We rent out complete robot cells to fabrication shops by the month, and need a six-axis industrial arm with a gas nozzle at its tool end.
The renters' operators drive these arms hard, and each arm moves to a new site several times in its life.

1. We need 2,000 arms a year.
2. The arm must lift 210 kg at a reach of 2.7 m, counted from the base's turning axis to the wrist centre. Renters also hang up to 40 kg of their own equipment on the forearm.
3. There may be no dead sector round the base. The forearm and the tool must each roll at least 300° either way.
4. The base, shoulder and elbow must turn at 100°/s or more, and the three wrist axes at 150°/s or more.
5. The tool face must follow ISO 9409-1-125, so that renters can take the nozzle off and fit their own tools. The nozzle gets gas at 6 bar from a 20 mm hose.
6. Our cabinet runs on 400 V three-phase. Its motor cable ends in a size 24 B heavy-duty plug with 42 contacts, and its data cable in an 8-pin M17 plug.
7. With everything that is fixed to the floor, the arm may weigh 1,500 kg. Our fork trucks must be able to lift it; their tines are 100 x 40 mm.
8. It works indoors at 10 to 40 °C, in grit and oil mist.
9. Sooner or later a renter will run the base to the end of its travel at full speed. One fitter with hand tools must then be able to put it right in the cell, with the arm left standing and its zero position kept.
10. When the power fails, it must hold its load in any pose.
11. The maker is a machine builder. It makes no motors or precision gear units, and a piece wider than about 800 mm fits only its gantry mill.

---

**What hangs on the shoulder and the elbow**

I number the axes A1 (base) to A6 (tool). The shoulder stands 350 mm ahead of the base axis, the link arm is 1,155 long and the forearm 1,200. A2 stops at 5° above level, so the reach is 350 + 1,155 cos 5° + 1,200 = 2,701 mm. A link arm of 1,150 would leave it 4 short of 2.7 m. The tool face lies 215 beyond the wrist centre, and I take the load's centre to be there.

The payload alone loads A2 with 210 x 9.81 x 2.566 = 5,290 Nm. With the links and 50 kg on the forearm, I estimate 11,500 Nm. On A3 the payload gives 210 x 9.81 x 1.415 = 2,915 Nm, and about 4,200 with wrist and arm.

**Taking the weight off the shoulder**

A 23 Nm servomotor through 267:1 at 0.88 efficiency gives A2 5,400 Nm, less than half of what it needs. There are three ways out:

- A bigger drive needs a 49 Nm motor and a reducer well above 7,000 Nm.
- A coil spring must pull 26 kN with the link arm upright and 34 kN at full reach, 223 mm later. That means 16 kJ stored, and at about 195 J/kg some 83 kg of spring.
- A hydraulic cylinder on gas accumulators does the same for about 40 kg.

I take the cylinder. Bore 56 and rod 35 leave 1,500 mm², so 175 bar gives 26 kN. At full reach 34 kN acts on a lever of 194 mm, which is 6,600 Nm. A2 keeps 4,900 of its 5,400 Nm. At 350 bar, the rupture disc's rating, the tube's thinnest ring under its O-ring groove stands at about 185 MPa, and S355 yields at 355.

**Three wrist motors and a narrow forearm**

The forearm's tube is about 213 wide inside and a wrist motor is 126 square, so only one fits across it. Motor 6 goes there, directly behind the wrist. Motors 4 and 5 stand on the arm's rear face, where their weight helps A3. Two shafts, 83 above and below the wrist axis, carry their drive forward past motor 6.

Each shaft's axis lies 20 mm from motor 6's flank, so a shaft can be 35 across with 2.5 to spare. A steel tube of 35 x 30 over 0.93 m whirls at about 108 Hz, or 6,500 rpm, and motor 5 needs 6,960. The tubes are therefore carbon fibre, estimated to whirl at 11,000 rpm. Hardened splined sleeves are glued into their ends.

**What each axis needs and gets**

The continuous rating is the lesser of the motor's torque through the gears and the reducer's own.

- A1 has 5,000 Nm, and 12,500 at peak. The payload's inertia is 210 x 2.92² = 1,790 kg·m². If the links double that, full speed takes about 0.6 s.
- A2 needs 4,900 of 5,400 Nm at full reach, and I estimate all 5,400 in its worst pose.
- A3 needs about 4,200 of 4,900 Nm.
- A4 and A5 need 210 x 9.81 x 0.215 = 443 Nm for the load, and have 1,176 and 1,225.
- A6 has 784 Nm, enough for the full load 380 mm off its axis.

All six reducers are bought cycloidal units, whose two angular-contact bearings also carry the joint. Their tilting ratings must be confirmed with the supplier. The link arm is a hollow beam, 255 high and about 159 deep at its waist, with 11 mm walls. A2's peak of 14,000 Nm and the counterbalance's 6,600 put about 35 MPa on it there.

**More than a full circle, and a crash at the end of it**

A fixed stop would cost A1 a dead sector as wide as the stop and the dog that meets it. Instead, the dog under the column drags an upright pin along slots in the base, 85 mm each way, and A1 stops at about 187° on either side.

The pin is 35 across and held at both ends, 104 apart. With 7,150 mm³ of plastic section at 700 MPa it kinks at about 195 kN, and is meant to spare the castings. A 10 mm wear-steel cap holds its upper end. Five M12 screws release the cap and the pin lifts out. The dog's four screws drop one by one through a 30 mm hole into the front fork lane, so the arm stays standing.

Each axis has a zero gauge, a sprung pin that drops into a notch on the neighbouring link. A1's gauge sits on that same cap. Two 20 mm dowels, reamed through the cap and into the base, bring it back to its place.

**Castings, and what is made otherwise**

Base, column, link arm, arm, wrist body and swivel head are hollow and curved. As weldments they would need long seams and straightening 2,000 times a year, so they are sand cast round cores, with at least 3 mm of stock on the main seats. They are ductile iron, except for the arm: it rides far out on A2, so it is aluminium A356. The base is 830 wide and its plate 1,050, so both go on the gantry mill. So does the link arm, whose two reducer seats are cut in one set-up.

The counterbalance's eyes and manifold are drop forged. Spur gears are hobbed, hardened and ground on their flanks. Motors, reducers, bevel gears, bearings, seals and accumulators are bought.

**Floor, forks and tool face**

Eight M24 bolts and two pins hold the base on a 1,050 mm plate, which has eight anchor holes. Two lanes cross the base for the tines. A tine 40 high finds about 103 of width. The lanes cannot grow much, as their outer upper corners carry the tilting moment and need a 30 mm radius.

The tool flange has eleven M10 threads and one 10 mm pin hole on a 125 circle. Its 80 mm bore centres only some tools, so its front is also turned down to 160 over 8 mm, for those that centre on the outside. The nozzle comes off with six M8 screws, and then its adapter with six M10.

**Cables and hose**

Six motor cables use 36 of the plug's 42 contacts. With six resolver cables they rise through a 64 mm opening in A1, lying untied in a sleeve so that each can twist by itself. Those for motors 3 to 6 then loop over A2 and A3. No wire crosses A4, A5 or A6, since gears and shafts carry all the drive there. The gas hose runs outside, through a guide on the link arm.

**Order of assembly and service**

A1's reducer goes under the column, the base under that, and all three onto the plate. Link arm and arm follow, each with its reducer. The wrist's input and neck are built on a bench. The harness is laid before the wrist goes on, because motor 6 is plugged in ahead of the arm's nose. The swivel head, the connecting shafts, motors 4 and 5 and the counterbalance come next. Oil plugs and gauges are reached from outside.

**Check against the brief**

- Volume: 2,000 a year suits the castings and forgings; shop capacity is to be tested.
- Payload and reach: the reach is met, 2,701 mm. The payload isn't shown: by estimate A2 has nothing to spare in its worst pose at 20 °C, and at 10 °C weaker gas leaves it only 5 % at full reach. With the gas at 55 °C I estimate 5,900 Nm in the worst pose, 9 % more than motor 2 gives continuously. The cabinet must therefore set its brake after 10 s at a standstill, and that holds 60 x 267 = 16,000 Nm. Missed for long slow moves in that pose with hot gas, where the brake can't help: the cabinet must stop the arm when the winding's sensor reads too hot, and how long such moves may last is to be tested. Motor 2 must grow from 23 to more than 5,900 / 267 / 0.88 = 25 Nm. A load centred beyond the tool face must be lighter, and the nozzle's 35 kg count as load.
- Forearm load: open with the payload, as A2's 11,500 Nm count 50 kg here; four M12 threads hold it.
- Travel: met without the nozzle, ±185° on A1 and ±350° on A4 and A6. With it fitted, its hose sets the limit; the slack it needs for 300° either way is to be worked out and tested.
- Speed: met but for A2 under full load, 112°/s at the slowest main axis and 172°/s at the slowest wrist axis. Lifting the full load that fast takes more than the 6 kW that motors 2 and 3 give continuously, so such moves may last 10 s at most. A2's worst pose with hot gas takes 5,900 x 1.745 / 0.88 = 11.7 kW at 100°/s, too near motor 2's 12 to count as shown, so the stronger motor 2 must also give more than 12 kW for 10 s. At their axes' full speeds, motors 1 and 5 run within 1 % of their own top speeds.
- Tool face: met, for tools that centre in the 80 mm bore and for those that centre on the 160 mm rim.
- Nozzle and plugs: met, with 24 B and M17 sockets of 42 and 8 contacts and a 20 mm hose elbow; gas flow is to be tested.
- Mass: met, 1,275 kg with plate and nozzle.
- Forks: met at nominal size, with only 3 mm to spare across a tine. The lanes are left as cast, so their fit is to be tested, and so is the balance on the forks, in a pose still to be worked out.
- Heat, grit and oil mist: to be tested.
- Hard driving and moves: not shown; the renters' duty must be asked for and the life of reducers, bearings and castings worked out.
- Crash at A1: repair in place is met by the layout; the 195 kN is to be tested, and whether dowels and dog screws keep the zero under it is to be worked out. Missed for a crash at full reach: about 0.5 x 3,580 x 2.15² = 8.3 kJ at 195 kN asks for 42 mm of bend, more than the pin can give. A replaceable crush element between dog and pin must take up that energy at less than 195 kN; its stroke is to be worked out. To keep the full circle the slots must be longer and curve with the dog, and base and cap must be wider there, as only 25 mm is left beyond each end. The buffers of A2 and A3 take only a braked overrun.
- Power failure: every motor has a spring brake. Motor 3's must hold 4,200 / 252 = 17 Nm and the wrist's about 5; their ratings aren't in the model yet and must be ordered. Motor 2's must hold 5,900 / 267 = 22 Nm with hot gas, and 11,500 / 267 = 43 Nm with the gas lost. As the 11,500 is an estimate, motor 2 is ordered with a brake for 60 Nm, 1.4 times that; to be tested.

Three weak spots remain. The cable loop over A3 bends to a radius of about 57 to 67, where 94 is usual for its thickest cable, so it is a wearing part until its clamps are moved to give it 94. Small shrink voids are likely in the column near its gate, at the root of the link arm's fork and in the swivel head, so feeding there must be worked out and the first castings tested. The carbon shafts' whirling speed also needs a test.

The model that follows doesn't have A1's crush element yet, nor the slots, base and cap to suit it, the stronger motor 2, the brake ratings of motors 3 to 6 or the wider cable loop, and can't be released without them.

design.py (build123d, millimetres) builds the pieces and their assembly, and ends with product, the parts list, where each made piece names the folder of its shop programs. Its other words: bodies: what moves as one, the first standing still; joins: how the copies of a body hold; joints: a tree, each at 0 in the pose drawn; stops: copies that meet at the end of a range; loops: pins that close a linkage; couples: gears, screws, belts and cables; followers: pushed along until they touch; cables: drawn only; order: each copy with the way it comes from, and how far; show: about six seconds of the product at work; stands: false if it is held, hung or bolted down; mounted: what a wall, door or bench holds; pushed: stays until it is moved on; yearly: how many are made in a year; spec: the ratings, loads, sizes and flows of such a product; drives: what moves each axis; tools: tool points with their payload; harnesses: wires and cables with their ends, holds and runs, cut to length; tolerances: datums, sizes and fits that matter, by piece. Part 1 of 5:

FILE: design.py
"""Six-axis industrial arm, 210 kg at 2.7 m, with a hydropneumatic counterbalance and a gas nozzle.

Links are drawn with x forward, y to the left and z up; turned pieces and bought units along z.
"""
import math
from bisect import bisect
from collections import namedtuple
from functools import cache
from itertools import accumulate

from build123d import *


# ---------------------------------------------------------------- how sizes are written
Holes = namedtuple("Holes", "face at d depth kind sink", defaults=("clear", None))  # kind: clear, blind, tap, tap through, ream, ream through, ream pointed
Bore = namedtuple("Bore", "face d depth lead", defaults=(0.8,))  # lead: the chamfer at its mouth
Pad = namedtuple("Pad", "face d rise", defaults=(12,))  # a round face that is milled flat, and cleared so far above it
Notch = namedtuple("Notch", "face length")  # a 90 degree vee along the face's y
Profile = namedtuple("Profile", "outside inside", defaults=((),))  # (radius, z) with z rising
Teeth = namedtuple("Teeth", "module count backlash tip", defaults=(1.0,))  # tip: addendum, in modules
Key = namedtuple("Key", "w h length shaft hub corner")  # DIN 6885 B, the depths of its two keyways, and the corner radius of the shaft's
Bevel = namedtuple("Bevel", "teeth width recess web hub back bore key")  # web and back: from the cone's apex
Motor = namedtuple("Motor", "side length flange corner spigot pcd screw spline shaft journal")
Reducer = namedtuple("Reducer", "body flange back thick front out carrier bore case_at case_screw carrier_at carrier_screw")


def polar(r, angle, x=0.0, y=0.0):
    return x + r * math.cos(math.radians(angle)), y + r * math.sin(math.radians(angle))


def ring(pcd, count, start=0.0):
    return tuple(polar(pcd / 2, start + 360 * k / count) for k in range(count))


def grid(us, vs):
    return tuple((u, v) for u in us for v in vs)


def up(z, x=0, y=0):
    return Plane((x, y, z), (1, 0, 0), (0, 0, 1))


def down(z, x=0, y=0):
    return Plane((x, y, z), (1, 0, 0), (0, 0, -1))


def left(y, x=0, z=0):
    return Plane((x, y, z), (1, 0, 0), (0, 1, 0))


def right(y, x=0, z=0):
    return Plane((x, y, z), (1, 0, 0), (0, -1, 0))


def front(x, y=0, z=0):
    return Plane((x, y, z), (0, 1, 0), (1, 0, 0))


def rear(x, y=0, z=0):
    return Plane((x, y, z), (0, 1, 0), (-1, 0, 0))


def radial(face, r, angle, z=0):
    """The tangent plane of a cylinder that stands on the face."""
    return Plane(face.location * Rot(0, 0, angle) * front(r, 0, z).location)


def spoke(face, r, angle):
    """The same face, seen from that place on it, with y pointing outward."""
    return Plane(face.location * Rot(0, 0, angle - 90) * Pos(0, r))


def flank(face, r, angle, z, way):
    """The drafted flank, at that angle, of a sector that stands on the face; way 1 looks anticlockwise."""
    lean = Location((r, -way * z * math.tan(math.radians(DRAFT)), z), (-way * (90 - DRAFT), 0, 0))
    return Plane(face.location * Rot(0, 0, angle) * lean)


def steps(start, *lands, edge=0.5, bore=False):
    """A stepped shaft or bore from lands (diameter, end); every edge that looks toward an end has a lead-in."""
    way, points = -1 if bore else 1, []
    radii = [way * d / 2 for d, _ in lands]
    for k, (d, end) in enumerate(lands):
        a, b = (max(0, min(edge, d, (radii[k] - max(others, default=-999)) / 2)) for others in (radii[:k], radii[k + 1:]))
        points += [(d / 2 - way * a, start), (d / 2, start + a)] if a > 0.2 else [(d / 2, start)]
        points += [(d / 2, end - b), (d / 2 - way * b, end)] if b > 0.2 else [(d / 2, end)]
        start = end
    return tuple(points)


def bored(start, *lands, edge=0.5):
    return steps(start, *lands, edge=edge, bore=True)


def ring_seat(bore):
    """The step at a bore's mouth that takes the O-ring round a motor's spigot."""
    return Bore(bore.face, round(bore.d) + 2 * GROOVE_W, GROOVE_DEPTH, 0)


def gauge_holes(face, wall):
    """The thread for a zero gauge, and the way for its pin through the rest of the wall."""
    return Holes(face, CENTRE, 8, 10, "tap"), Holes(face.offset(-12.5), CENTRE, 6, wall - 12.5)


def notch_land(notch):
    """The flat that is milled on a raw casting round a notch."""
    return Pad(notch.face, 24)


def thread(male, d, z0, z1):
    return {"male": male, "d": d, "pitch": PITCH[d], "from": [0, 0, z0], "to": [0, 0, z1]}


# ---------------------------------------------------------------- axes
A2_OUT, A2_UP = 350, 675
LINK_LENGTH = 1155
A4_DROP = 41
ARM_LENGTH = 1200
FLANGE_OUT = 215
POSE = {"A1": 0, "A2": -54, "A3": 110, "A4": 0, "A5": -54, "A6": 0}
LIMITS = {"A1": (-185, 185), "A2": (-140, -5), "A3": (-120, 155), "A4": (-350, 350), "A5": (-125, 125), "A6": (-350, 350)}

# ---------------------------------------------------------------- shop sizes
DRAFT, FORGE_DRAFT = 2, 5
STOCK = 3  # on cast faces that are machined
EDGE_BREAK = 0.5  # on cut edges that a hand meets, where the piece is not tumbled
MILLED_PLAY, SEAT_PLAY = 0.08, 0.12  # of a motor's spigot, and of a reducer's, in its seat
N7 = -0.02  # seats of outer rings that are pressed; the others are H6, and slide
GROOVE_W, GROOVE_DEPTH = 2.7, 1.55  # they squeeze a 2 mm O-ring by 22 %
GASKET_T, GASKET_GAP = 1.5, 1.2  # as cut, and as squeezed
PITCH = {3: 0.5, 4: 0.7, 5: 0.8, 6: 1, 8: 1.25, 10: 1.5, 12: 1.75, 14: 1.5, 16: 2, 18: 1.5, 24: 3, 27: 2, 48: 2, 64: 2, 75: 2}
CLEAR = {3: 3.4, 4: 4.5, 5: 5.5, 6: 6.6, 8: 9, 10: 11, 12: 13.5, 16: 17.5, 24: 25}
HEADS = {3: (5.5, 2.5), 4: (7, 3), 5: (8.5, 4), 6: (10, 5), 8: (13, 6), 10: (16, 8), 12: (18, 10), 16: (24, 14)}  # ISO 4762: head, key
BEARINGS = {"6002": (15, 32, 9), "6004": (20, 42, 12), "6704": (20, 27, 4), "6807": (35, 47, 7), "6811": (55, 72, 9), "6902": (15, 28, 7),
            "22207": (35, 72, 28), "22210": (50, 90, 28)}
SMALL_KEY, LARGE_KEY, WHEEL_KEY = Key(5, 5, 14, 3, 2.3, 2), Key(10, 6, 16, 3.7, 2.4, 3), Key(18, 7, 16, 4.8, 2.3, 3)  # on shafts of 15, 35 and 60
SEAT_15, SEAT_20, SEAT_35 = 15.012, 20.012, 35.012  # k6, under bearings and gears
CENTRE = ((0, 0),)
PLUG = 14  # oil plugs, M14 x 1.5
WALL_PLUG = (7, 8)  # set flush and painted over, they close the holes by which link arm and arm are held for milling
BUFFER, WRIST_BUFFER = (50, 30, 10), (20, 12, 6)  # across, high, stud
CLAMP_SINK, CLAMP_W, CLAMP_END = 9, 30, 9.5  # the last: from a screw to the block's end
BIG_CLAMP, SMALL_CLAMP = (38, 52, 58), (28, 40, 42)  # DIN 3015-1 groups 5 and 4, pairs of halves: bore, screw spacing, height
EARTH_NUT, LUG_T, EARTH_LOCK_T = 6.8, 1, 1  # every earth lug has a bare spot and a screw or nut of its own

# ---------------------------------------------------------------- mastering
# At these angles the pin of a gauge on one link drops into a notch on the other. The resolver board keeps each one's measured value.
MASTERING = {"A1": -20, "A2": -120, "A3": 10, "A4": 0, "A5": 0, "A6": 0}
SHORT_PIN, LONG_PIN, PIN_GAP, NOTCH_DEPTH = 26, 75, 2, 1.5  # a spring holds each pin off its notch until the probe is screwed on
HOLDER, HOLDER_AXIS = (36, 20, 25), 16  # it carries the gauges of A1 and A5
HOLDER_HOLES = Holes(up(HOLDER[2]), grid([-11, 11], [-2]), CLEAR[5], HOLDER[2])
# Each holder, and the tower cap, is screwed to its seat and reamed together with it; the two are marked, and stay a pair.
HOLDER_DOWEL, TOWER_DOWEL = (4, 16), (20, 40)  # across, long: they keep the zero through a crash and through a repair
HOLDER_DOWELS = Holes(HOLDER_HOLES.face, grid([-12, 12], [5.5]), HOLDER_DOWEL[0], HOLDER[2], "ream through")
HOLDER_GAUGE = gauge_holes(left(HOLDER[1] / 2, 0, HOLDER_AXIS), HOLDER[1])

# ---------------------------------------------------------------- motors, reducers and gears
MAIN_SPLINE, WRIST_SPLINE, SPLINE_PLAY = Teeth(1.5, 20, 0.06, 0.8), Teeth(1, 18, 0.06, 0.8), 0.04
MAIN_MOTOR = Motor(175, 300, 16, 228, 130, 200, 12, MAIN_SPLINE, 50, 40)
WRIST_MOTOR = Motor(126, 240, 10, 168, 110, 150, 8, WRIST_SPLINE, 26, 24)
SOCKET_OUT, SOCKET_SPREAD, SOCKET_ENDS = 104, 22, (-270, -225)  # the main motors' swivelling sockets
WRIST_SOCKET = (78, 18, -205)  # out, spread, along the motor
WRIST_PCD = 222
WRIST_LONG, WRIST_SHORT = ring(WRIST_PCD, 12, 15), tuple(polar(WRIST_PCD / 2, a) for a in (30, 150, 210, 330))
REDUCERS = {
    "A1": Reducer(420, 490, 15, 80, 114, 125, 370, 130, ring(452, 18, 10), 16, ring(320, 18), 16),
    "A2": Reducer(353, 395, 12, 40, 128, 140, 310, 45.08, ring(374, 24, 7.5), 12, ring(256, 18), 16),
    "A3": Reducer(284, 325, 60, 35, 64, 75, 244, 45.08, ring(305, 24, 7.5), 12, ring(190, 18), 16),
    "A4": Reducer(198, 238, 18, 37, 66, 70, 176, 67, WRIST_LONG + WRIST_SHORT, 10, ring(156, 12, 15), 10),
    "A5": Reducer(196, 231, 0, 26, 68, 73, 170, 63, ring(214, 16, 11.25), 8, ring(144, 12, 15), 10),
    "A6": Reducer(166, 208, 22, 22, 29, 34, 144, 23, ring(188, 12, 15), 8, ring(125, 12, 15), 8),
}
R1, R2, R3, R4, R5, R6 = REDUCERS.values()
RATIOS = {"A1": 86, "A2": 267, "A3": 252, "A4": 85, "A5": 92, "A6": 154}
# O-rings on the carriers that are open to oil. They lie inside circles of blind threads, and outside A5's screws, which pass through from the oil.
FACE_RINGS = {R2: 230, R3: 80, R4: 90, R5: 160, R6: 90}
A1_PINION, A1_WHEEL = Teeth(3, 23, 0.06), Teeth(3, 69, 0.06)
WRIST_PINION, WRIST_WHEEL, HEAD_GEAR = Teeth(2, 23, 0.05), Teeth(2, 60, 0.05), Teeth(2, 27, 0.05)
LARGE_BEVEL = Bevel(Teeth(3, 28, 0.15), 16, 54, 44, 56, 67, 35, LARGE_KEY)
SMALL_BEVEL = Bevel(Teeth(2, 25, 0.12), 11, 26, 20, 30, 35, 15, SMALL_KEY)
SPACER = 5  # between a gear and its bearing; picked in steps of 0.05 to set backlash and end play
MOTOR_1_BACK = A1_PINION.module * (A1_PINION.count + A1_WHEEL.count) / 2
SHAFT_OFFSET = WRIST_PINION.module * (WRIST_PINION.count + WRIST_WHEEL.count) / 2
IDLER_X = HEAD_GEAR.module * HEAD_GEAR.count
LAYSHAFT_X = 2 * IDLER_X
SLEEVE_START = 6  # where a motor's spline begins
SHAFT_THREAD = Holes(up(MAIN_MOTOR.shaft), CENTRE, 10, 24, "tap")
A1_PINION_TEETH, CENTRE_GEAR = (31.5, 56), (-57, 22)  # from and to; from and width: it runs 5 under the raw ceiling of its room
A1_PINION_BLANK = Profile(steps(SLEEVE_START, *zip((56, 75), A1_PINION_TEETH)), bored(SLEEVE_START, (28, A1_PINION_TEETH[1]), edge=0))
A4_WHEEL, A5_WHEEL, HEAD_WHEEL = (WRIST_WHEEL, 60, 16, WHEEL_KEY), (WRIST_WHEEL, 35, 16, LARGE_KEY), (HEAD_GEAR, 15, 14, SMALL_KEY)  # teeth, bore, width, key

# ---------------------------------------------------------------- base
PLATE_D, PLATE_T = 1050, 25
ANCHOR_HOLES = Holes(up(0), ring(960, 4, 17) + ring(960, 4, -17), 25, PLATE_T)
ANCHOR_MOUTHS = [Bore(up(0, *at), ANCHOR_HOLES.d, PLATE_T, EDGE_BREAK) for at in ANCHOR_HOLES.at]
FOOT, FOOT_D, FOOT_Z, FOOT_PAD = 830, 1000, (8, 32), 225
CONE_LOW, CONE_HIGH, BASE_WALL = (356, 216, 30), (232, 100, 195), 20  # half width, half flat, height; wall measured level
NECK_D, NECK_TOP, DECK_UNDER, DECK_HOLE = 404, 231, 185, 150
A1_SEAT = 350
FORK_LANE = [(128, 168), (128, 123), (185, 95), (272, 95), (234, 168)]  # x and z: two parallel lanes from side to side, for tines of 100 x 40
LANE_LENGTH, LANE_CORNER, LANE_HAUNCH = 620, 6, 30  # the haunch rounds the upper outer corner, where the tilting moment passes from deck to cone
TOWER_BACK, TOWER_W, TOWER_TOP, WALL_FRONT, WALL_TOP = -385, 250, 222, -329, 310
PASSAGE_W, PASSAGE_Z = 190, (50, 186)  # the harness leaves it under the rear lane
STOP_X, STOP_FLOOR, STOP_JOURNAL, STOP_TRAVEL, STOP_PLAY = -288, 200, 30, 85, 0.3
DOG_R, DOG_W, DOG_T, DOG_CAP = (211, 245, 310), 48, 25, (273, 323, 68, 48)  # the cap: from, to, across, high
DOG_SPREAD, DOG_CREST, DOG_ROOT = 35, 266, 8  # half the angle of its foot, and how far that swells; the radius at the root of its nose
FOOT_PIN_R = 460
FOOT_AT = tuple(polar(FOOT_PIN_R, corner + side) for corner in (45, 135, 225, 315) for side in (-10, 10))
FOOT_HOLES = Holes(up(FOOT_Z[1]), FOOT_AT, CLEAR[24], FOOT_Z[1], sink=(52, 5))
FOOT_PINS = Holes(up(FOOT_Z[1]), ring(2 * FOOT_PIN_R, 2, 45), 20, FOOT_Z[1], "ream through")
FOOT_PIN, FOOT_PIN_SHANK, FOOT_PIN_LAND = (19.98, 25), (12.02, 18), 5  # DIN 6321: head g6, shank n6; one of the two is flattened
PLATE_THREADS = Holes(up(0), FOOT_AT, 24, PLATE_T, "tap through")
PLATE_PINS = Holes(up(0), FOOT_PINS.at, 12, PLATE_T, "ream through")
BASE_FIXING = Holes(up(FOOT_Z[1]), grid([-150, 150], [-388, 388]) + grid([-388, 388], [-170, 170]), 6.8, FOOT_Z[1] - FOOT_Z[0])  # through the flange only
BASE_TOP, BASE_SEAT = Pad(up(NECK_TOP), NECK_D + 4), Bore(up(NECK_TOP), R1.carrier + SEAT_PLAY, NECK_TOP - A1_SEAT + R1.out)
DECK_HOLES = Holes(down(DECK_UNDER - 3), R1.carrier_at, CLEAR[16], 43, sink=(30, 8))  # the heads lie above the tines
TOWER_THREADS = Holes(up(WALL_TOP), grid([-356], range(-104, 105, 52)), 12, 24, "tap")
TOWER_CAP_T, TOWER_CAP_R = 10, 252
TOWER_DOWELS = Holes(TOWER_THREADS.face, grid([TOWER_THREADS.at[0][0]], [-78, 78]), TOWER_DOWEL[0], TOWER_DOWEL[1] - TOWER_CAP_T + 1, "ream pointed")
TRAILING_STOP = Profile(steps(STOP_FLOOR, (STOP_JOURNAL, TOWER_TOP + 2), (35, WALL_TOP - 7), (48, WALL_TOP - 0.5), (STOP_JOURNAL, WALL_TOP + TOWER_CAP_T + 16)))
A1_GAUGE_ANGLE = 158
A1_HOLDER = spoke(up(TOWER_CAP_T), R1.flange / 2 + PIN_GAP + SHORT_PIN - HOLDER[1] / 2, A1_GAUGE_ANGLE)
A1_HOLDER_THREADS = Holes(A1_HOLDER, HOLDER_HOLES.at, 5, TOWER_CAP_T, "tap through")
A1_HOLDER_DOWELS = Holes(A1_HOLDER, HOLDER_DOWELS.at, HOLDER_DOWEL[0], TOWER_CAP_T, "ream through")
A1_NOTCH = Notch(radial(up(A1_SEAT - WALL_TOP - TOWER_CAP_T - HOLDER_AXIS), R1.flange / 2, -A1_GAUGE_ANGLE - MASTERING["A1"]), 16)
TOWER_CAP_HOLES = Holes(up(TOWER_CAP_T), TOWER_THREADS.at, CLEAR[12], TOWER_CAP_T)
TOWER_CAP_DOWELS = Holes(up(TOWER_CAP_T), TOWER_DOWELS.at, TOWER_DOWEL[0], TOWER_CAP_T, "ream through")
DOG_HOLES = Holes(up(DOG_T), R1.case_at[:2] + R1.case_at[-2:], CLEAR[16], DOG_T)
# Turned over this hole, each screw of the dog is undone from the front fork lane and drops out, with the robot left standing
DOG_SCREW_WAY = Holes(up(CONE_HIGH[2]), [(math.hypot(*R1.case_at[0]), 0)], 30, 45)
BASE_CLAMP = Plane((-355, 0, PASSAGE_Z[0]), (0, 1, 0), (0, 0, 1))
BASE_EARTHS = [up(PASSAGE_Z[0], BASE_CLAMP.origin.X + x, y) for x, y in ((0, 62), (-19, -62))]
BASE_CLAMP_WELLS = Holes(down(FOOT_Z[0], BASE_CLAMP.origin.X),
                         (*ring(BIG_CLAMP[1], 2, 90), *((face.origin.X - BASE_CLAMP.origin.X, -face.origin.Y) for face in BASE_EARTHS)),
                         11, PASSAGE_Z[0] - FOOT_Z[0] - 20, "blind")
BASE_CLAMP_THREADS = Holes(BASE_CLAMP_WELLS.face.offset(-BASE_CLAMP_WELLS.depth), BASE_CLAMP_WELLS.at, 6, 20, "tap through")
HOUSING_W, HOUSING_Z, HOUSING_DEEP, HOUSING_SLOPE = 340, (40, 355), 190, 22
HOUSING_T, HOUSING_LIP, HOUSING_SIDE_T, PANEL_T = 2.5, 28, 6, 5
HOUSING_AT = grid([-110, 110], [90, 200])
ENTRY, ENTRY_Z, ENTRY_SCREWS = (147, 58, 17), PASSAGE_Z[0] + BIG_CLAMP[2] / 2, grid([-65, 65], [-16, 16])  # split cable entry frame for a size 24 B cut-out
HOUSING_WINDOW = (-56, 56, ENTRY_Z - 21, ENTRY_Z + 21, 4)  # its sides, bottom, top and corner radius
ENTRY_HOLES = Holes(up(HOUSING_T, 0, ENTRY_Z), ENTRY_SCREWS, 7, HOUSING_T)
WALL_HOLES = Holes(up(HOUSING_T), HOUSING_AT, CLEAR[8], HOUSING_T)
HOUSING_FACE = Plane((TOWER_BACK, 0, 0), (0, -1, 0), (-1, 0, 0))
HOUSING_THREADS = Holes(HOUSING_FACE, HOUSING_AT, 8, 18, "tap")
PANEL_H = (HOUSING_Z[1] - HOUSING_Z[0]) / math.cos(math.radians(HOUSING_SLOPE))
PANEL_FACE = Plane(Location((0, HOUSING_Z[0], HOUSING_DEEP), (-HOUSING_SLOPE, 0, 0)))
RIVET_NUT_HEAD, RIVET_NUT_THREAD, PANEL_GASKET_T = 2, (-6.4, -15), 3  # the panel bears on the nuts' heads, and squeezes its gasket by a third
LIP_HOLES = Holes(PANEL_FACE, grid([-145, 0, 145], [15, PANEL_H - 15]), 7, HOUSING_T)
PANEL_HOLES = Holes(up(PANEL_T), LIP_HOLES.at, 6, PANEL_T)
POWER_AT, POWER_CUT, POWER_SCREWS = (-110, 115), (36, 112), grid([-16, 16], [-65, 65])  # size 24 B bulkhead housing
DATA_AT, EARTH_AT, BOX_AT = (-30, 160), (-45, 70), (85, 125)
BOX, BOX_WALL, BOX_FLOOR = (140, 160, 32), 12, 10  # resolver box; its gasket keeps off what runs down the panel
BOX_HOLES = Holes(up(0), grid([-64, 64], [-60, 60]), CLEAR[5], BOX[2])
BOX_WINDOW = (96, 110)
PANEL_TAPS = [Holes(up(PANEL_T, *at), holes, m, PANEL_T, "tap through")
              for at, holes, m in ((POWER_AT, POWER_SCREWS, 4), (BOX_AT, BOX_HOLES.at, 5))]
DATA_HOLE, EARTH_HOLE = Holes(up(PANEL_T, *DATA_AT), CENTRE, 18.5, PANEL_T), Holes(up(PANEL_T, *EARTH_AT), CENTRE, 8.5, PANEL_T)
BOARD, BOARD_LIFT = (110, 130, 1.6), 6
BOARD_THREADS = Holes(up(BOX_FLOOR - BOX[2]), grid([-50, 50], [-60, -10, 60]), 3, 6, "tap")
BOARD_SOCKETS = grid([-38, -16], [24, 2, -20]) + ((-38, -42),)  # pin 1 of J1 to J7
DATA_NETS = ("+24V", "GND", "TD_P", "TD_N", "RD_P", "RD_N", "SCREEN")

# ---------------------------------------------------------------- column
COLUMN_ROWS = [(-470, 545, 672, -42, 188, 5), (-400, 492, 672, -72, 176, 5), (-320, 436, 670, -110, 160, 5),
               (-240, 388, 670, -138, 150, 5), (-100, 364, 680, -160, 145, 5), (30, 362, 716, -168, 136, 5),
               (130, 362, 792, -170, 120, 5), (240, 374, 868, -170, 112, 5), (350, 416, 892, -168, 112, 5),
               (430, 466, 876, -167, 112, 5), (490, 512, 840, -163, 109, 4.6), (530, 558, 794, -151, 101, 3.8),
               (552, 602, 749, -129, 86, 3.2), (562, 640, 711, -98, 65, 2.8), (565, 660, 690, -66, 44, 2.6)]
COLUMN_WALL, WELL_FLOOR, MOTOR_1_SEAT = 14, 443, 440
COLUMN_ROOM = (-405, 504)
DOME = ((245, 392), (205, 440), (120, 468))
GEAR_ROOM = (412, 396, 412)  # across below and above, ceiling
WELL = [(105, -108), (105, 106), (-245, 106), (-350, 45), (-350, -108)]
DRAIN = [(-254, -100), (-254, 70), (-350, 40), (-350, -100)]
TAIL_WINDOW = [(-30, 612), (-385, 602), (-245, 482), (-135, 480)]
RECESS_D, RECESS_FLOOR, RECESS_LOBE = 304, 0, (300, 612, 228)  # the lobe: x, z, across
MOTOR_2_SEAT, A2_SEAT = -10, -185
SHROUD_D, SHROUD_FLOOR = 366, -53
BALANCER_Y, PIVOT, EYE_R = -255, (-450, 607), 200
TAIL_D, TAIL_Y, TAIL_HOLE, TAIL_WEB = 144, (-228, 62), 72, -118
TAIL_LUGS, TAIL_LUG_Y, TAIL_TOP = ((-414, 466), (-366, 432)), 45, (-476, -410, 640, 686)  # x and underside of each; the pad's ends, root and top
TAIL_EYE = (-358, 482, 72)  # x, z and diameter of a round opening in the right wall
BROW, BROW_Y = (190, 237, 44, 62), (-85, 8)  # a boss on the cheek's rim, as a sector about A2
LEDGE_R, LEDGE = 236, Plane(Location((0, 0, 401), (-DRAFT, 0, 135)))  # a flat on the dome's left rear
RIB, RIB_Y = [(215, 392), (335, 392), (335, 456), (60, 456)], 288
REAR_STOP, REAR_STOP_Y = (266, 326, 201.5, 222), 226  # a sector about A2: radii, angles
FOOT_PAD_FACE, FOOT_SEAT = Pad(down(A1_SEAT), R1.flange + 6), Bore(down(A1_SEAT), R1.body + SEAT_PLAY, 18)
RING_THREADS = Holes(down(A1_SEAT), R1.case_at, 16, 34, "tap")
MOTOR_1_POCKET = (200, 40)  # side, corner radius
MOTOR_1_BORE = Bore(up(MOTOR_1_SEAT, -MOTOR_1_BACK), MAIN_MOTOR.spigot + MILLED_PLAY, 30)
MOTOR_1_THREADS = Holes(MOTOR_1_BORE.face, ring(MAIN_MOTOR.pcd, 4, 45), 12, 18, "tap")
TUBE_SEAL_SEAT, TUBE_HOLE = Bore(down(GEAR_ROOM[2]), 100, 12), Bore(down(GEAR_ROOM[2] + 12), 84, 20, 0)
TUBE_LENGTH, TUBE_BORE, BUSH_BORE = 228, 70, 64  # a plastic bush rounds each mouth
CABLE_TUBE = Profile(steps(0, (77.09, 20), (79.95, TUBE_LENGTH), edge=1), bored(0, (TUBE_BORE, TUBE_LENGTH), edge=1.5))
CHEEK_SEAT = Bore(right(SHROUD_FLOOR, A2_OUT, A2_UP), R2.carrier + SEAT_PLAY, 8)
CHEEK_RELIEF = Bore(right(A2_SEAT + R2.out, A2_OUT, A2_UP), 226, 3, 0)
RECESS_DRAINS = Holes(CHEEK_SEAT.face, [polar(166, a) for a in range(208, 257, 8)], 6.8, RECESS_FLOOR - SHROUD_FLOOR)  # they take the holding screws too
CHEEK_PAD = Pad(left(MOTOR_2_SEAT, A2_OUT, A2_UP), 286)
CHEEK_HOLES = Holes(CHEEK_RELIEF.face, R2.carrier_at, CLEAR[16], 35)
MOTOR_2_BORE = Bore(CHEEK_PAD.face, MAIN_MOTOR.spigot + MILLED_PLAY, 32)
MOTOR_2_THREADS = Holes(CHEEK_PAD.face, ring(MAIN_MOTOR.pcd, 4, 45), 12, 22, "tap")
A2_PLUGS = Holes(CHEEK_PAD.face, ring(204, 2, 90), PLUG, 32, "tap through")
A1_FILLER = Holes(up(WELL_FLOOR), ((20, 80),), PLUG, WELL_FLOOR - GEAR_ROOM[2], "tap through", (24, STOCK))  # the plug seals on a spot face
COLUMN_EARTHS = [Holes(up(WELL_FLOOR, 60, y), CENTRE, 6, 14, "tap") for y in (85, -85)]
TAIL_PAD, TAIL_BORE = Pad(right(TAIL_Y[0], *PIVOT), 90), Bore(right(TAIL_Y[0], *PIVOT), 50, 88)
TAIL_SCREW_HOLE = Holes(left(TAIL_WEB, *PIVOT), CENTRE, CLEAR[16], 22, sink=(32, 2))
MAST_T, MAST_W, MAST_X, MAST_FOOT, MAST_TOP = 6, 76, 50, 98, 680
MAST_CLAMP = rear(MAST_X, 0, MAST_TOP - WELL_FLOOR - CLAMP_W / 2 - 2)
MAST_THREADS = Holes(up(WELL_FLOOR), grid([84], [-24, 24]), 8, WELL_FLOOR - GEAR_ROOM[2], "tap through")  # they take the holding screws, and are then plugged
MAST_PATH = [(MAST_FOOT, MAST_T / 2), (MAST_X + MAST_T / 2, MAST_T / 2), (MAST_X + MAST_T / 2, MAST_TOP - WELL_FLOOR)]
MAST_HOLES = Holes(up(MAST_T), MAST_THREADS.at, CLEAR[8], MAST_T)
MAST_TIE_HOLES = Holes(rear(MAST_X, 0, 90), grid([-29, 29], [0]), 6, MAST_T)  # for the ties of the earth wires
A2_GAUGE_Y = -68
A2_GAUGE = gauge_holes(up(A2_UP + R2.body / 2 + PIN_GAP + SHORT_PIN, A2_OUT, A2_GAUGE_Y), 23)
A2_GAUGE_PAD = Pad(A2_GAUGE[0].face, 24, 14)
A2_NOTCH = Notch(radial(up(A2_GAUGE_Y - A2_SEAT), R2.body / 2, -90 - MASTERING["A2"]), 12)

# ---------------------------------------------------------------- link arm (x from A2 to A3, z to its rear)
SHOULDER_R, SHOULDER_SHIFT, ELBOW_R, WAIST_R = 215, 9, 172, 2400
LINK_INNER, LINK_OUTER, LINK_EDGE, LINK_WALL = -191, (-372, -335), (16, 36), 11
SHOULDER_DECK, ELBOW_DECK, A3_SEAT = -219, -228, -120
SCOOP_Y = -312
SCOOP = [(-75, 240), (-45, 165), (25, 80), (66, -20), (55, -125), (-10, -190), (-70, -250)]
SHOULDER_OPENING, ELBOW_OPENING = (-62, -12, 76, 112), (LINK_LENGTH, 0, 110, 110)  # x, z, half sizes
COVER_LAP, COVER_T, COVER_CROWN = 18, 3, 6
COVER_SPRUE, SPRUE_DRAFT = 3.5, 1  # its stub, under the middle of the crown, hangs free in the link arm's opening
COVER_LOBE = [(-100, -68), (-100, 68), (-147, 44), (-147, -44)]  # on the elbow cover, toward the shoulder
COVER_DIMPLE = (-137, 0, 6, 36)  # a finger recess in the lobe: x, z, half sizes
EAR_R, EAR_OUTER = 60, -322
FORK_GAP, FORK_CORED, FORK_BOSS = 44, 50, 56  # between the two milled bosses, and between the raw cheeks; across a boss
FORK_SLOT = [(260, 325), (20, 148), (-10, 144), (-260, 82), (-260, 325)]
FRONT_LUG, FRONT_LUG_Y = [(-10, -150), (-10, -274), (25, -274), (120, -190), (120, -150)], (-295, -200)
REAR_LUG, REAR_LUG_Y, REAR_LUG_TIP = (190, 318, 42, 56), (-275, -187), 36  # a sector about A2: radii, angles
ELBOW_LUG, ELBOW_LUG_Y = (194, 250, 159.5, 183.5), -136  # a sector about A3
GAUGE_BOSS, A3_GAUGE_R, A3_LAND = (LINK_LENGTH + 169, 27, -188), 185, -183  # the boss: x, radius, inner face
SHOULDER_PAD, SHOULDER_SEAT = Pad(left(A2_SEAT), R2.flange + 12), Bore(left(A2_SEAT), R2.body + SEAT_PLAY, 16)
SHOULDER_THREADS = Holes(left(A2_SEAT), R2.case_at, 12, 23, "tap")
ELBOW_PAD = Pad(left(A3_SEAT - R3.out + 8, LINK_LENGTH), 290)
ELBOW_SEAT = Bore(ELBOW_PAD.face, R3.carrier + SEAT_PLAY, 8)
ELBOW_FLOOR = Pad(right(ELBOW_DECK + STOCK, LINK_LENGTH), 217)
ELBOW_HOLES = Holes(left(A3_SEAT - R3.out, LINK_LENGTH), R3.carrier_at, CLEAR[16], 30)
EAR_PAD = Pad(right(EAR_OUTER, 0, EYE_R), 76)
EAR_BORES = [Bore(EAR_PAD.face, 42, BALANCER_Y - FORK_GAP / 2 - EAR_OUTER),
             Bore(right(BALANCER_Y + FORK_GAP / 2, 0, EYE_R), 35, A2_SEAT - BALANCER_Y - FORK_GAP / 2)]
FORK_PADS = [Pad(face(BALANCER_Y + side * FORK_GAP / 2, 0, EYE_R), FORK_BOSS + 6, STOCK + 1) for face, side in ((right, 1), (left, -1))]
LINK_CLAMPS = [Plane((x, LINK_INNER, 0), (0, 0, 1), (0, 1, 0)) for x in (470, 540)]
LINK_EARTHS = [Holes(left(LINK_INNER, x, -45), CENTRE, 6, LINK_WALL + 1, "tap through") for x in (610, 400)]
LINK_SLOPE = (LINK_OUTER[1] - LINK_OUTER[0]) / LINK_LENGTH
LINK_SIDE = Plane((0, LINK_OUTER[0], 0), (1, LINK_SLOPE, 0), (LINK_SLOPE, -1, 0))
HOSE_GUIDE = Plane(LINK_SIDE.location * Location((315, 0), 54))
LINK_FIXING = Holes(left(LINK_INNER), grid([300, 660, 880], [-70, 70]), WALL_PLUG[0], 185)
LINK_PLUGS = [face for x, z in LINK_FIXING.at for face in (left(LINK_INNER, x, z), right(LINK_OUTER[0] + LINK_SLOPE * x, x, z))]
LINK_BUFFERS = [Holes(face, CENTRE, BUFFER[2], 22, "tap")
                for face in (flank(left(BALANCER_Y, FRONT_LUG[0][0]), 245, 90, 26, 1), flank(left(BALANCER_Y), 288, -REAR_LUG[3], 44, -1))]
A3_GAUGE = gauge_holes(right(A3_LAND - PIN_GAP - LONG_PIN, LINK_LENGTH + A3_GAUGE_R), GAUGE_BOSS[2] - A3_LAND + PIN_GAP + LONG_PIN)
A3_GAUGE_PAD = Pad(A3_GAUGE[0].face, 24)

# ---------------------------------------------------------------- arm (x from A3)
ARM_BACK, ARM_END, ARM_WALL, ARM_ROOM = -200, 764, 11, (-175, 728)
ARM_ROWS = [(-212, -211, 150, -110, 108, 7), (-100, -205, 162, -111, 110, 7), (0, -198, 173, -111, 110, 6),
            (145, -187, 146, -112, 110, 4.5), (240, -178, 118, -114, 112, 3.4), (340, -168, 98, -115, 115, 2.6),
            (450, -161, 84, -116, 116, 2.2), (560, -158, 77, -117, 117, 2), (660, -159, 77, -118, 118, 2),
            (776, -162, 80, -120, 120, 2)]
MOTOR_3_SEAT, MOTOR_3_WALL, CUP_D, CUP_BACK = 116, 28, 330, -42
LOAD_PADS, LOAD_PAD_SIZE = ((-174, 178), (207, 164)), (46, 170)  # x and top of each; length, width
BUFFER_BLOCK, BUFFER_BLOCK_Y = (184, 260, -12, 30), 184  # a sector about A3
ARM_CREASE, ARM_CREASE_SIZE = ((262, -58), (520, -146)), (8, 2)  # on the right flank, where box runs out into tube: its ends in x and z; half width, height
CUP_PAD, CUP_SEAT = Pad(right(A3_SEAT), CUP_D + 8), Bore(right(A3_SEAT), R3.body + SEAT_PLAY, 64)
CUP_THREADS = Holes(right(A3_SEAT), R3.case_at, 12, 28, "tap")
CUP_SEAL_SEAT = Bore(right(A3_SEAT + CUP_SEAT.depth), 62, 8)
CUP_HOLE = Bore(right(A3_SEAT + CUP_SEAT.depth + 8), 50, 6, 0)
MOTOR_3_PAD, MOTOR_3_BORE = Pad(left(MOTOR_3_SEAT), 244), Bore(left(MOTOR_3_SEAT), MAIN_MOTOR.spigot + MILLED_PLAY, MOTOR_3_WALL)
MOTOR_3_THREADS = Holes(MOTOR_3_PAD.face, ring(MAIN_MOTOR.pcd, 4, 45), 12, MOTOR_3_WALL, "tap through")
REAR_BORES = [Bore(rear(ARM_BACK, 0, side * SHAFT_OFFSET - A4_DROP), WRIST_MOTOR.spigot + MILLED_PLAY, ARM_ROOM[0] - ARM_BACK) for side in (1, -1)]
REAR_THREADS = [Holes(bore.face, ring(WRIST_MOTOR.pcd, 4, 45), 8, 17, "tap") for bore in REAR_BORES]
GUIDE_D, GUIDE_WALL, GUIDE_LENGTH = 32, 2, 460
GUIDE_BORE = Bore(rear(ARM_BACK, 70, -A4_DROP), GUIDE_D + SEAT_PLAY, ARM_ROOM[0] - ARM_BACK)
# The harness is clamped beside motors 4 and 5, where the screws are open from above; the clamp points to the rear, along the A3 loop
OUTRIGGER_T, OUTRIGGER_Y, OUTRIGGER_LENGTH = 6, (-127, -107, -69), 140  # y: the outer edge of its shelf, that of its foot, the inner edge
OUTRIGGER_FLARE = 50, 100  # from the arm's rear face: where the shelf widens
OUTRIGGER_Z = -A4_DROP - (SMALL_CLAMP[2] + OUTRIGGER_T) / 2, -128  # the middle of its shelf, the end of its foot
OUTRIGGER_PATH = [(ARM_BACK - OUTRIGGER_T / 2, z) for z in OUTRIGGER_Z[::-1]] + [(ARM_BACK - OUTRIGGER_LENGTH, OUTRIGGER_Z[0])]
OUTRIGGER_THREADS = Holes(rear(ARM_BACK, sum(OUTRIGGER_Y[1:]) / 2, -101), grid([0], [-13, 13]), 8, 17, "tap")
OUTRIGGER_HOLES = Holes(OUTRIGGER_THREADS.face.offset(OUTRIGGER_T), OUTRIGGER_THREADS.at, CLEAR[8], OUTRIGGER_T)
OUTRIGGER_CLAMP = Plane(Location((ARM_BACK - OUTRIGGER_LENGTH + 18, sum(OUTRIGGER_Y[::2]) / 2, OUTRIGGER_Z[0] + OUTRIGGER_T / 2), -90))
ARM_EARTH = Holes(rear(ARM_BACK, -88, 40), CENTRE, 6, 14, "tap")
NOSE_BORE = Bore(front(ARM_END, 0, -A4_DROP), 200, ARM_END - ARM_ROOM[1])
NOSE_THREADS = Holes(NOSE_BORE.face, WRIST_LONG, 10, 23, "tap")
LOAD_THREADS = [Holes(up(z, x), grid([0], [-55, 55]), 12, 18, "tap") for x, z in LOAD_PADS]
ARM_BUFFERS = [Holes(flank(right(0), 222, BUFFER_BLOCK[k], 156, way), CENTRE, BUFFER[2], 22, "tap") for k, way in ((2, -1), (3, 1))]
A3_NOTCH = Notch(spoke(right(A3_LAND), A3_GAUGE_R, MASTERING["A3"]), 14)
BUFFER_BLOCK_TOP = Pad(spoke(right(A3_LAND), sum(BUFFER_BLOCK[:2]) / 2, sum(BUFFER_BLOCK[2:]) / 2), 200)  # the gauge's pin passes over it
ARM_FIXING = Holes(right(-120), ((-150, -160), (300, -41), (620, -41)), WALL_PLUG[0], 240)
ARM_PLUGS = [face for (x, z), y in zip(ARM_FIXING.at, (107, 114, 117)) for face in (left(y, x, z), right(-y, x, z))]

# ---------------------------------------------------------------- wrist input (x from A3, about A4)
MOTOR_6_SEAT, GEAR_FLOOR, WRIST_JOINT, A4_SEAT, WRIST_D = 727, 806, 848, 888, R4.flange
WRIST_COLLAR = (240, 773)  # across, to
WRIST_HOUSING = Profile(steps(MOTOR_6_SEAT, (NOSE_BORE.d - 0.15, ARM_END), WRIST_COLLAR, (WRIST_D, WRIST_JOINT), edge=1),
                        bored(MOTOR_6_SEAT, (WRIST_MOTOR.spigot + 2 * GROOVE_W, MOTOR_6_SEAT + GROOVE_DEPTH), (WRIST_MOTOR.spigot + MILLED_PLAY, 732),
                              (42, 795), (47, GEAR_FLOOR), (132, WRIST_JOINT)))
WRIST_PLATE = Profile(steps(WRIST_JOINT, (WRIST_D, A4_SEAT), edge=1), bored(WRIST_JOINT, (72, 868), (R4.body + SEAT_PLAY, A4_SEAT), edge=0.8))
PINION_AT, PINION_POCKET = ring(2 * SHAFT_OFFSET, 2, 90), 56
PINION_BORES = [Bore(up(z, *at), d, depth, lead) for at in PINION_AT for z, d, depth, lead in (
    (WRIST_JOINT, PINION_POCKET, 42, 0), (GEAR_FLOOR, 42, 12, 1), (794, 35, 9, 0.5), (785, 29, 785 - MOTOR_6_SEAT, 0))]
PLATE_BORES = [Bore(down(WRIST_JOINT, *at), 32, 9.3, 0.5) for at in PINION_AT] + [Bore(down(857, *at), 26, 2, 0) for at in PINION_AT]
HOUSING_HOLES = Holes(up(WRIST_JOINT), WRIST_LONG, CLEAR[10], WRIST_JOINT - ARM_END)
HOUSING_TIES = Holes(up(WRIST_JOINT), WRIST_SHORT, 10, 26, "tap")
PLATE_DOWELS = Holes(down(WRIST_JOINT), ring(WRIST_PCD, 2, -60), 8, 12, "ream")
HOUSING_DOWELS = Holes(up(WRIST_JOINT), ring(WRIST_PCD, 2, 60), 8.03, 22, "ream")  # the dowels are tight in the plate, and slide in here
DOWEL_POSITION = 0.03  # diameter of the zone for each of these holes
PLATE_HOLES = Holes(down(WRIST_JOINT), R4.case_at, CLEAR[10], A4_SEAT - WRIST_JOINT)
MOTOR_6_THREADS = Holes(down(MOTOR_6_SEAT), ring(WRIST_MOTOR.pcd, 4, 45), 8, 18, "tap")
A4_PORTS = [Holes(radial(up(819), WRIST_D / 2, a), CENTRE, 12.5, 56, sink=(22, 5)) for a in (0, 180)]
A4_PLUGS = [Holes(port.face.offset(-5), CENTRE, PLUG, 15, "tap") for port in A4_PORTS]
A4_DRAIN = Holes(radial(up(861), WRIST_D / 2, 270), CENTRE, PLUG, 15, "tap", (22, 2))
A4_DRAIN_WAY = Holes(A4_DRAIN.face, CENTRE, 6, 32, "blind")
SPLINE_TIP, SPLINE_BORE, SPLINE_LENGTH, SPLINE_NECK = 19.6, 16.5, 20, (15, 14)  # the neck, in which the hob runs out: across, long
SEAL_LAND = 19.95  # the 6004 passes over it freely
LEAD_IN, LEAD_IN_ANGLE = 2.5, 17  # ISO 3601-2, edges blended: it leads the sleeve's O-ring and the shaft seal's lip onto the land
LEAD_IN_R = SEAL_LAND / 2 - LEAD_IN * math.tan(math.radians(LEAD_IN_ANGLE))
PINION_START, LONG_SHAFT = 704, 50  # motors 4 and 5 have the same shaft end as the pinions: land, neck and spline
PINION_LAND, MOTOR_LAND = PINION_START + SPLINE_LENGTH + SPLINE_NECK[1], LONG_SHAFT - SPLINE_LENGTH - SPLINE_NECK[1]
SHAFT_D, SHAFT_WALL = 35, 2.5
# A hardened sleeve at each end of a connecting shaft is centred on the land by a short ground pilot, which lets it tilt a quarter of a degree.
# Its spline is packed with molybdenum grease, between an O-ring in the pilot and a cup plug.
SLEEVE_D, SLEEVE_LENGTH, SLEEVE_NOSE, SLEEVE_PILOT, SLEEVE_PLUG = 29.92, 60, (26.5, 30), (19.98, 11), (22, 7)  # each of the three: across, long
SLEEVE_GROOVE, SLEEVE_FLOOR, SLEEVE_FLOAT = (22.3, 4, 6), 47, 1  # the groove: across, from, to
SLEEVE = Profile(steps(0, SLEEVE_NOSE, (SLEEVE_D, SLEEVE_LENGTH)),
                 bored(0, (SLEEVE_PILOT[0], SLEEVE_GROOVE[1]), SLEEVE_GROOVE[::2], SLEEVE_PILOT, (SPLINE_BORE, SLEEVE_FLOOR), (SLEEVE_PLUG[0], SLEEVE_LENGTH), edge=1.5))
SHORT_SLEEVE_LENGTH = 45  # motor 6's runs in the wrist's oil
SHORT_SLEEVE = Profile(steps(0, (SLEEVE_D, SHORT_SLEEVE_LENGTH)), bored(0, (SPLINE_BORE, SHORT_SLEEVE_LENGTH), edge=3.5))  # its cones find the spline unseen
SLEEVE_PIN = Holes(front(15, 0, SHORT_SLEEVE_LENGTH / 2), CENTRE, 4, 30, "ream through")
SLEEVE_MOUTHS = ARM_BACK + MOTOR_LAND + SLEEVE_FLOAT - SLEEVE_PILOT[1], PINION_LAND - SLEEVE_FLOAT + SLEEVE_PILOT[1]
SHAFT_START, SHAFT_LENGTH = SLEEVE_MOUTHS[0] + SLEEVE_NOSE[1], SLEEVE_MOUTHS[1] - SLEEVE_MOUTHS[0] - 2 * SLEEVE_NOSE[1]
A5_MESH, A4_MESH, WHEEL_W = 807, 829, A4_WHEEL[2]  # where each spur pair begins
PINION_LEAD_IN = (LEAD_IN_R, PINION_LAND), (SEAL_LAND / 2, PINION_LAND + LEAD_IN)
PINION_END = steps(PINION_START, (SPLINE_TIP, PINION_START + SPLINE_LENGTH), (SPLINE_NECK[0], PINION_LAND), (SEAL_LAND, GEAR_FLOOR))[:-3] + PINION_LEAD_IN
PINIONS = {mesh: Profile(PINION_END + steps(PINION_LAND, (SEAL_LAND, 793), (SEAT_20, GEAR_FLOOR), (26, mesh), (50, mesh + WHEEL_W),
                                            (19, WRIST_JOINT), (SEAT_15, 857))[2:]) for mesh in (A4_MESH, A5_MESH)}
MOTOR_END = Profile(((SEAL_LAND / 2, 0), (SEAL_LAND / 2, MOTOR_LAND - LEAD_IN), (LEAD_IN_R, MOTOR_LAND),
                     (SPLINE_NECK[0] / 2, MOTOR_LAND), (SPLINE_NECK[0] / 2, LONG_SHAFT)))

# ---------------------------------------------------------------- wrist body and swivel head (from the wrist centre)
HOLLOW_SHAFT = Profile(steps(40, (35, 42.4), (33, 44), (SEAT_35, 84), (40, 377), (SEAT_35, 405)), bored(40, (28, 47), (24, 401), (27, 405)))
HOLLOW_SHAFT_KEYS, HOLLOW_BEARINGS, IDLER_BEARING, TAIL_BEARING = (59, 385), (77, 398), 101.5, 401
INNER_SHAFT = Profile(steps(17, (15, 18.9), (14.3, 20), (SEAT_15, 47), (18, 52), (22, TAIL_BEARING), (SEAT_20, 405), (19, 406.3), (SEAT_20, 408.5),
                            (15, 422), (SPLINE_TIP, 442)))
CROSS_SHAFT = Profile(steps(17, (15, 18.9), (14.3, 20), (SEAT_15, 49), (19, 85), (SEAT_15, 113), (14.3, 114.1), (15, 117)))
CROSS_SHAFT_KEYS, CROSS_BEARINGS, HEAD_MESH, HEAD_GEAR_W = (27.5, 106), (40, 85), 99, HEAD_WHEEL[2]
CARTRIDGE = Profile(steps(38, (54.4, 48), (55, 67), (55.98, 78), (52.8, 80.5), (55.98, 92), (82, 98), edge=1),  # 55 j5 under the 6811 and the hub seal
                    bored(38, (28, 40), (32, 94), (33.7, 95.3), (32, 98)))
CARTRIDGE_HOLES = Holes(up(98), ring(70, 4, 45), CLEAR[5], 6)
IDLER = Profile(steps(0, (58, HEAD_GEAR_W)), bored(0, (32 + N7, 11.5), (28, HEAD_GEAR_W)))
IDLER_PIN = Profile(steps(76, (12.04, 92), (20, 101.5), (14.99, 110.5), (14.3, 111.6), (14.99, 118.5)))  # the oval cover keeps it in
NECK_SEAT = A4_SEAT + R4.out - ARM_LENGTH
NECK_FLANGE = (196, NECK_SEAT - 3, NECK_SEAT + 24)  # across, back, front
NECK_ROWS = [(-230, -64, 64, -60, 60, 2.1), (-150, -56, 56, -55, 54, 2.5), (-80, -50, 50, -52, 54, 2.8), (-20, -49, 49, -52, 54, 2.8)]
HUB_R, HUB_FLANGE_R, HUB_Y, HUB_CORED, HUB_FLOOR = 71, 86, (-66, 30, 58), 118, -49
A4_GAUGE_R, A4_GAUGE_BOSS = 96, 20

NECK_PAD = Pad(rear(NECK_FLANGE[1]), 2 * A4_GAUGE_R + A4_GAUGE_BOSS + 2)
A4_GAUGE = gauge_holes(front(NECK_FLANGE[2], A4_GAUGE_R), NECK_FLANGE[2] - NECK_FLANGE[1])
A4_NOTCH = Notch(spoke(up(R4.front), A4_GAUGE_R, MASTERING["A4"]), 8)
NECK_HOLES = Holes(rear(NECK_SEAT), R4.carrier_at, CLEAR[10], 24)
NECK_COLLAR = 138  # the flange's front is faced down to this diameter
NECK_INSIDE = bored(NECK_FLANGE[1], (R4.carrier + SEAT_PLAY, NECK_SEAT), (50, -87), (47, -HOLLOW_BEARINGS[0]), (43, -69))
HUB_NICHE = (68, -72)  # cored room for the large bevel gear's hub, 5 clear of it
HUB_ROOM = Bore(left(HUB_Y[2]), HUB_CORED + 2 * STOCK, 86, 0)  # milled where that gear's teeth pass the wall
HUB_PAD, HUB_PILOT = Pad(left(HUB_Y[2]), 180), Bore(left(HUB_Y[2]), 128, 6)
HUB_THREADS = Holes(HUB_PAD.face, R5.carrier_at, 10, 23.5, "tap")
HUB_BACK = Pad(right(HUB_Y[0]), 150)
HUB_BEARING = Bore(left(HUB_FLOOR), 72 + N7, 9)  # bored in one holding with the pilot, so that the 6811 lies on the reducer's axis
HUB_SEAL_SEAT = Bore(HUB_BACK.face, 68, 8)
NECK_BUFFERS = [Holes(face, CENTRE, WRIST_BUFFER[2], 22, "tap", (25, 9)) for face in (up(59, -162), down(-59, -162))]  # they meet the head at 125.5 degrees
CHEEK_R, CHEEK_Y, CASE_Y, CASE_FLOOR, A6_SEAT = 119, (61, 105), (-118, -69), -92, 166
HEAD_BLEND = ((170, 0), (150, 85), (100, 152))  # radius about A6, x
BARREL = ((50, 60), (66, 104), (104, 146))
THROAT = ((74, 12), (174, 130))  # x, half height: the room in which the neck swings
CASE_LOBES = ((-4, 86), (101, 64.5))  # x, radius
GEAR_POCKET_R = 43
COVER_AT = grid([-70], [-38, 38]) + grid([0], [-70, 70]) + grid([74], [-53, 53]) + grid([139], [-40, 40])
OVAL_COVER_T, OVAL_WASHER_T = 8, 1.6
HEAD_PAD, HEAD_SEAT = Pad(left(CHEEK_Y[1]), 300), Bore(left(CHEEK_Y[1]), R5.body + SEAT_PLAY, CHEEK_Y[1] - CHEEK_Y[0] + 1)
HEAD_THREADS = Holes(HEAD_PAD.face, R5.case_at, 8, 16, "tap")
CASE_BORES = [Bore(right(CASE_FLOOR), 56, 24), Bore(right(CASE_FLOOR, LAYSHAFT_X), 56, 80)]
CARTRIDGE_THREADS = [Holes(bore.face, CARTRIDGE_HOLES.at, 5, 12, "tap") for bore in CASE_BORES]
IDLER_HOLE = Holes(right(CASE_FLOOR, IDLER_X), CENTRE, 12, 17.5, "ream")
COVER_THREADS = Holes(right(CASE_Y[0]), COVER_AT, 6, 13, "tap")
A6_PAD, A6_BORE, BEVEL_ROOM = Pad(front(A6_SEAT), 216), Bore(front(A6_SEAT), R6.body + SEAT_PLAY, 24), Bore(front(A6_SEAT - 24), 58, 40, 0)
A6_THREADS = Holes(A6_PAD.face, R6.case_at, 8, 14, "tap")
A5_FLAT, A5_LAND = CHEEK_R - 1.5, 53
A5_HOLDER = Pad(radial(left(A5_LAND + PIN_GAP + SHORT_PIN - HOLDER[1] / 2), A5_FLAT, 180), 44)
A5_HOLDER_THREADS = Holes(A5_HOLDER.face, HOLDER_HOLES.at, 5, 12, "tap")
A5_HOLDER_DOWELS = Holes(A5_HOLDER.face, HOLDER_DOWELS.at, HOLDER_DOWEL[0], HOLDER_DOWEL[1] / 2 + 2, "ream pointed")
A5_NOTCH = Notch(spoke(left(A5_LAND), A5_FLAT + HOLDER_AXIS, 180 + MASTERING["A5"]), 10)
CAP_TOP, CAP_EDGE = 42, 10
CHEEK_CAP = Profile(((CHEEK_R, 0.5), (CHEEK_R, CAP_TOP)), bored(0.5, (R5.flange + 0.2, R5.thick), (186, R5.thick + 2.3), (176, 34), (0, CAP_TOP)))
CAP_HOLES = Holes(up(CAP_TOP), ring(206, 4), CLEAR[6], CAP_TOP - R5.thick, sink=(11, 7))
COVER_PLUGS = Holes(up(OVAL_COVER_T), grid([27], [-30, 30]), PLUG, OVAL_COVER_T, "tap through")
FLANGE_T = 18
# ISO 9409-1-125, with its outer centring of 160
TOOL_FLANGE = Profile(steps(-FLANGE_T, (198, -8), (159.97, 0), edge=1), bored(-FLANGE_T, (R6.carrier, -15), (0, 0), edge=0.8))
TOOL_PILOT = Bore(up(0), 80, 8)  # its floor closes the wrist's oil room
TOOL_AT = ring(125, 12)
TOOL_THREADS, TOOL_PIN = Holes(up(0), TOOL_AT[1:], 10, 15, "tap through"), Holes(up(0), TOOL_AT[:1], 10, 15, "ream through")
FLANGE_HOLES = Holes(up(0), R6.carrier_at, CLEAR[8], 15, sink=(14, 8.5))
A5_FACE = CHEEK_Y[1] + R5.thick
CAP_THREADS = Holes(down(0), CAP_HOLES.at, 6, 14, "tap")
# A1 drains at its lowest point, from the gallery between its lower main bearing and its output seal
A1_DRAIN, A1_DRAIN_BOSS, A1_GALLERY = Holes(radial(up(94.5), R1.body / 2 + 12, 120), CENTRE, PLUG, 12, "tap"), 24, 4
A1_DRAIN_WAY = Holes(A1_DRAIN.face, CENTRE, 6, 26)
A3_PLUGS = [Holes(radial(up(19), R3.flange / 2, a), CENTRE, PLUG, 12, "tap", (22, 1)) for a in (90, 270)]  # filler and drain, with the arm level
A3_OIL_WAYS = [Holes(plug.face, CENTRE, 8, 32) for plug in A3_PLUGS]
A6_GAUGE_R, A6_GAUGE_ANGLE = 94, 125
A6_GAUGE_AT, A6_GAUGE_X = polar(A6_GAUGE_R, A6_GAUGE_ANGLE), FLANGE_OUT - FLANGE_T - PIN_GAP - LONG_PIN
A6_GAUGE = gauge_holes(rear(A6_GAUGE_X, *A6_GAUGE_AT), A6_SEAT - A6_GAUGE_X)
A6_NOTCH = Notch(spoke(down(-FLANGE_T), A6_GAUGE_R, MASTERING["A6"] - A6_GAUGE_ANGLE), 12)
CASE_EXTRAS = {R1: [A1_DRAIN, A1_DRAIN_WAY, A1_NOTCH], R2: [A2_NOTCH], R3: A3_PLUGS + A3_OIL_WAYS, R4: [A4_NOTCH], R5: [CAP_THREADS],
               R6: [Holes(up(R6.thick), [A6_GAUGE_AT], 6, R6.thick)]}
CARRIER_EXTRAS = {R1: [Bore(up(R1.out), 77, 20)], R2: [Holes(up(R2.out), A2_PLUGS.at, 12, 70)]}

# ---------------------------------------------------------------- nozzle (from the flange face)
ADAPTER_T, NOZZLE_STEP, NOZZLE_END, TIP_END = 30, 120, 215, 330
ADAPTER = Profile(steps(-6, (79.96, 0), (198, ADAPTER_T), edge=1), bored(-6, (60, 26), (186, ADAPTER_T)))
ADAPTER_HOLES = Holes(up(26), TOOL_AT[1::2], CLEAR[10], 26, sink=(18, 13))
ADAPTER_PIN = Holes(up(26), TOOL_PIN.at, 10, 26, "ream through")
ADAPTER_THREADS = Holes(up(26), ring(168, 6), 8, 18, "tap")
NOZZLE_BODY = Profile(((92, 26), (92.97, 27), (92.97, NOZZLE_STEP - 2), (91, NOZZLE_STEP), (75, NOZZLE_STEP), (75, NOZZLE_END - 12), (63, NOZZLE_END)),
                      bored(26, (0, 72), (46, 192), (48, NOZZLE_END - GROOVE_DEPTH), (58.6, NOZZLE_END), edge=0))
NOZZLE_HOLES = Holes(up(NOZZLE_STEP), ADAPTER_THREADS.at, CLEAR[8], NOZZLE_STEP - 26, sink=(14, 29))
NOZZLE_PORT = Holes(radial(up(80), 93, -90), CENTRE, 18, 18, "tap", sink=(28, 2))
NOZZLE_WAY = Holes(NOZZLE_PORT.face, CENTRE, 10, 74, "blind")
NOZZLE_TIP = Profile(((22.5, 195), (24, 196.5), (24, 211), (22.4, 211), (22.4, NOZZLE_END), (37, NOZZLE_END), (38, 216), (38, 235), (8, TIP_END)),
                     bored(195, (24, 275), (8, TIP_END), edge=0))
TIP_SPANNER_HOLES = [Holes(radial(up(225), 38, a), CENTRE, 6, 7, "blind") for a in (90, 270)]
NOZZLE_THREADS, TIP_THREADS = [thread(False, 48, NOZZLE_END, 192)], [thread(True, 48, 195, 211)]
HOSE_D, HOSE_DROP = 20, 24

# ---------------------------------------------------------------- counterbalance (from its rear pivot)
# Oil on the rod side stands at 175 bar with the link arm upright and at 230 to 275 bar at A2 = -5: 34 kN, which is 6,600 Nm about A2.
ROD_D, CYLINDER_BORE, CYLINDER_START, CYLINDER_END, CYLINDER_SEAM = 35, 56, 54, 352, (74, 94, 96)  # the seam: across, from, to
REAR_BEARING, ROD_BEARING, RING_SHOULDERS = BEARINGS["22210"], BEARINGS["22207"], (58, 42)
EYE_W, EYE_BOSS, ROD_EYE = 50, (76, 49), (48, 40, 50, 85)  # the boss: across, from; the rod eye: radius, width, shank height, shank length
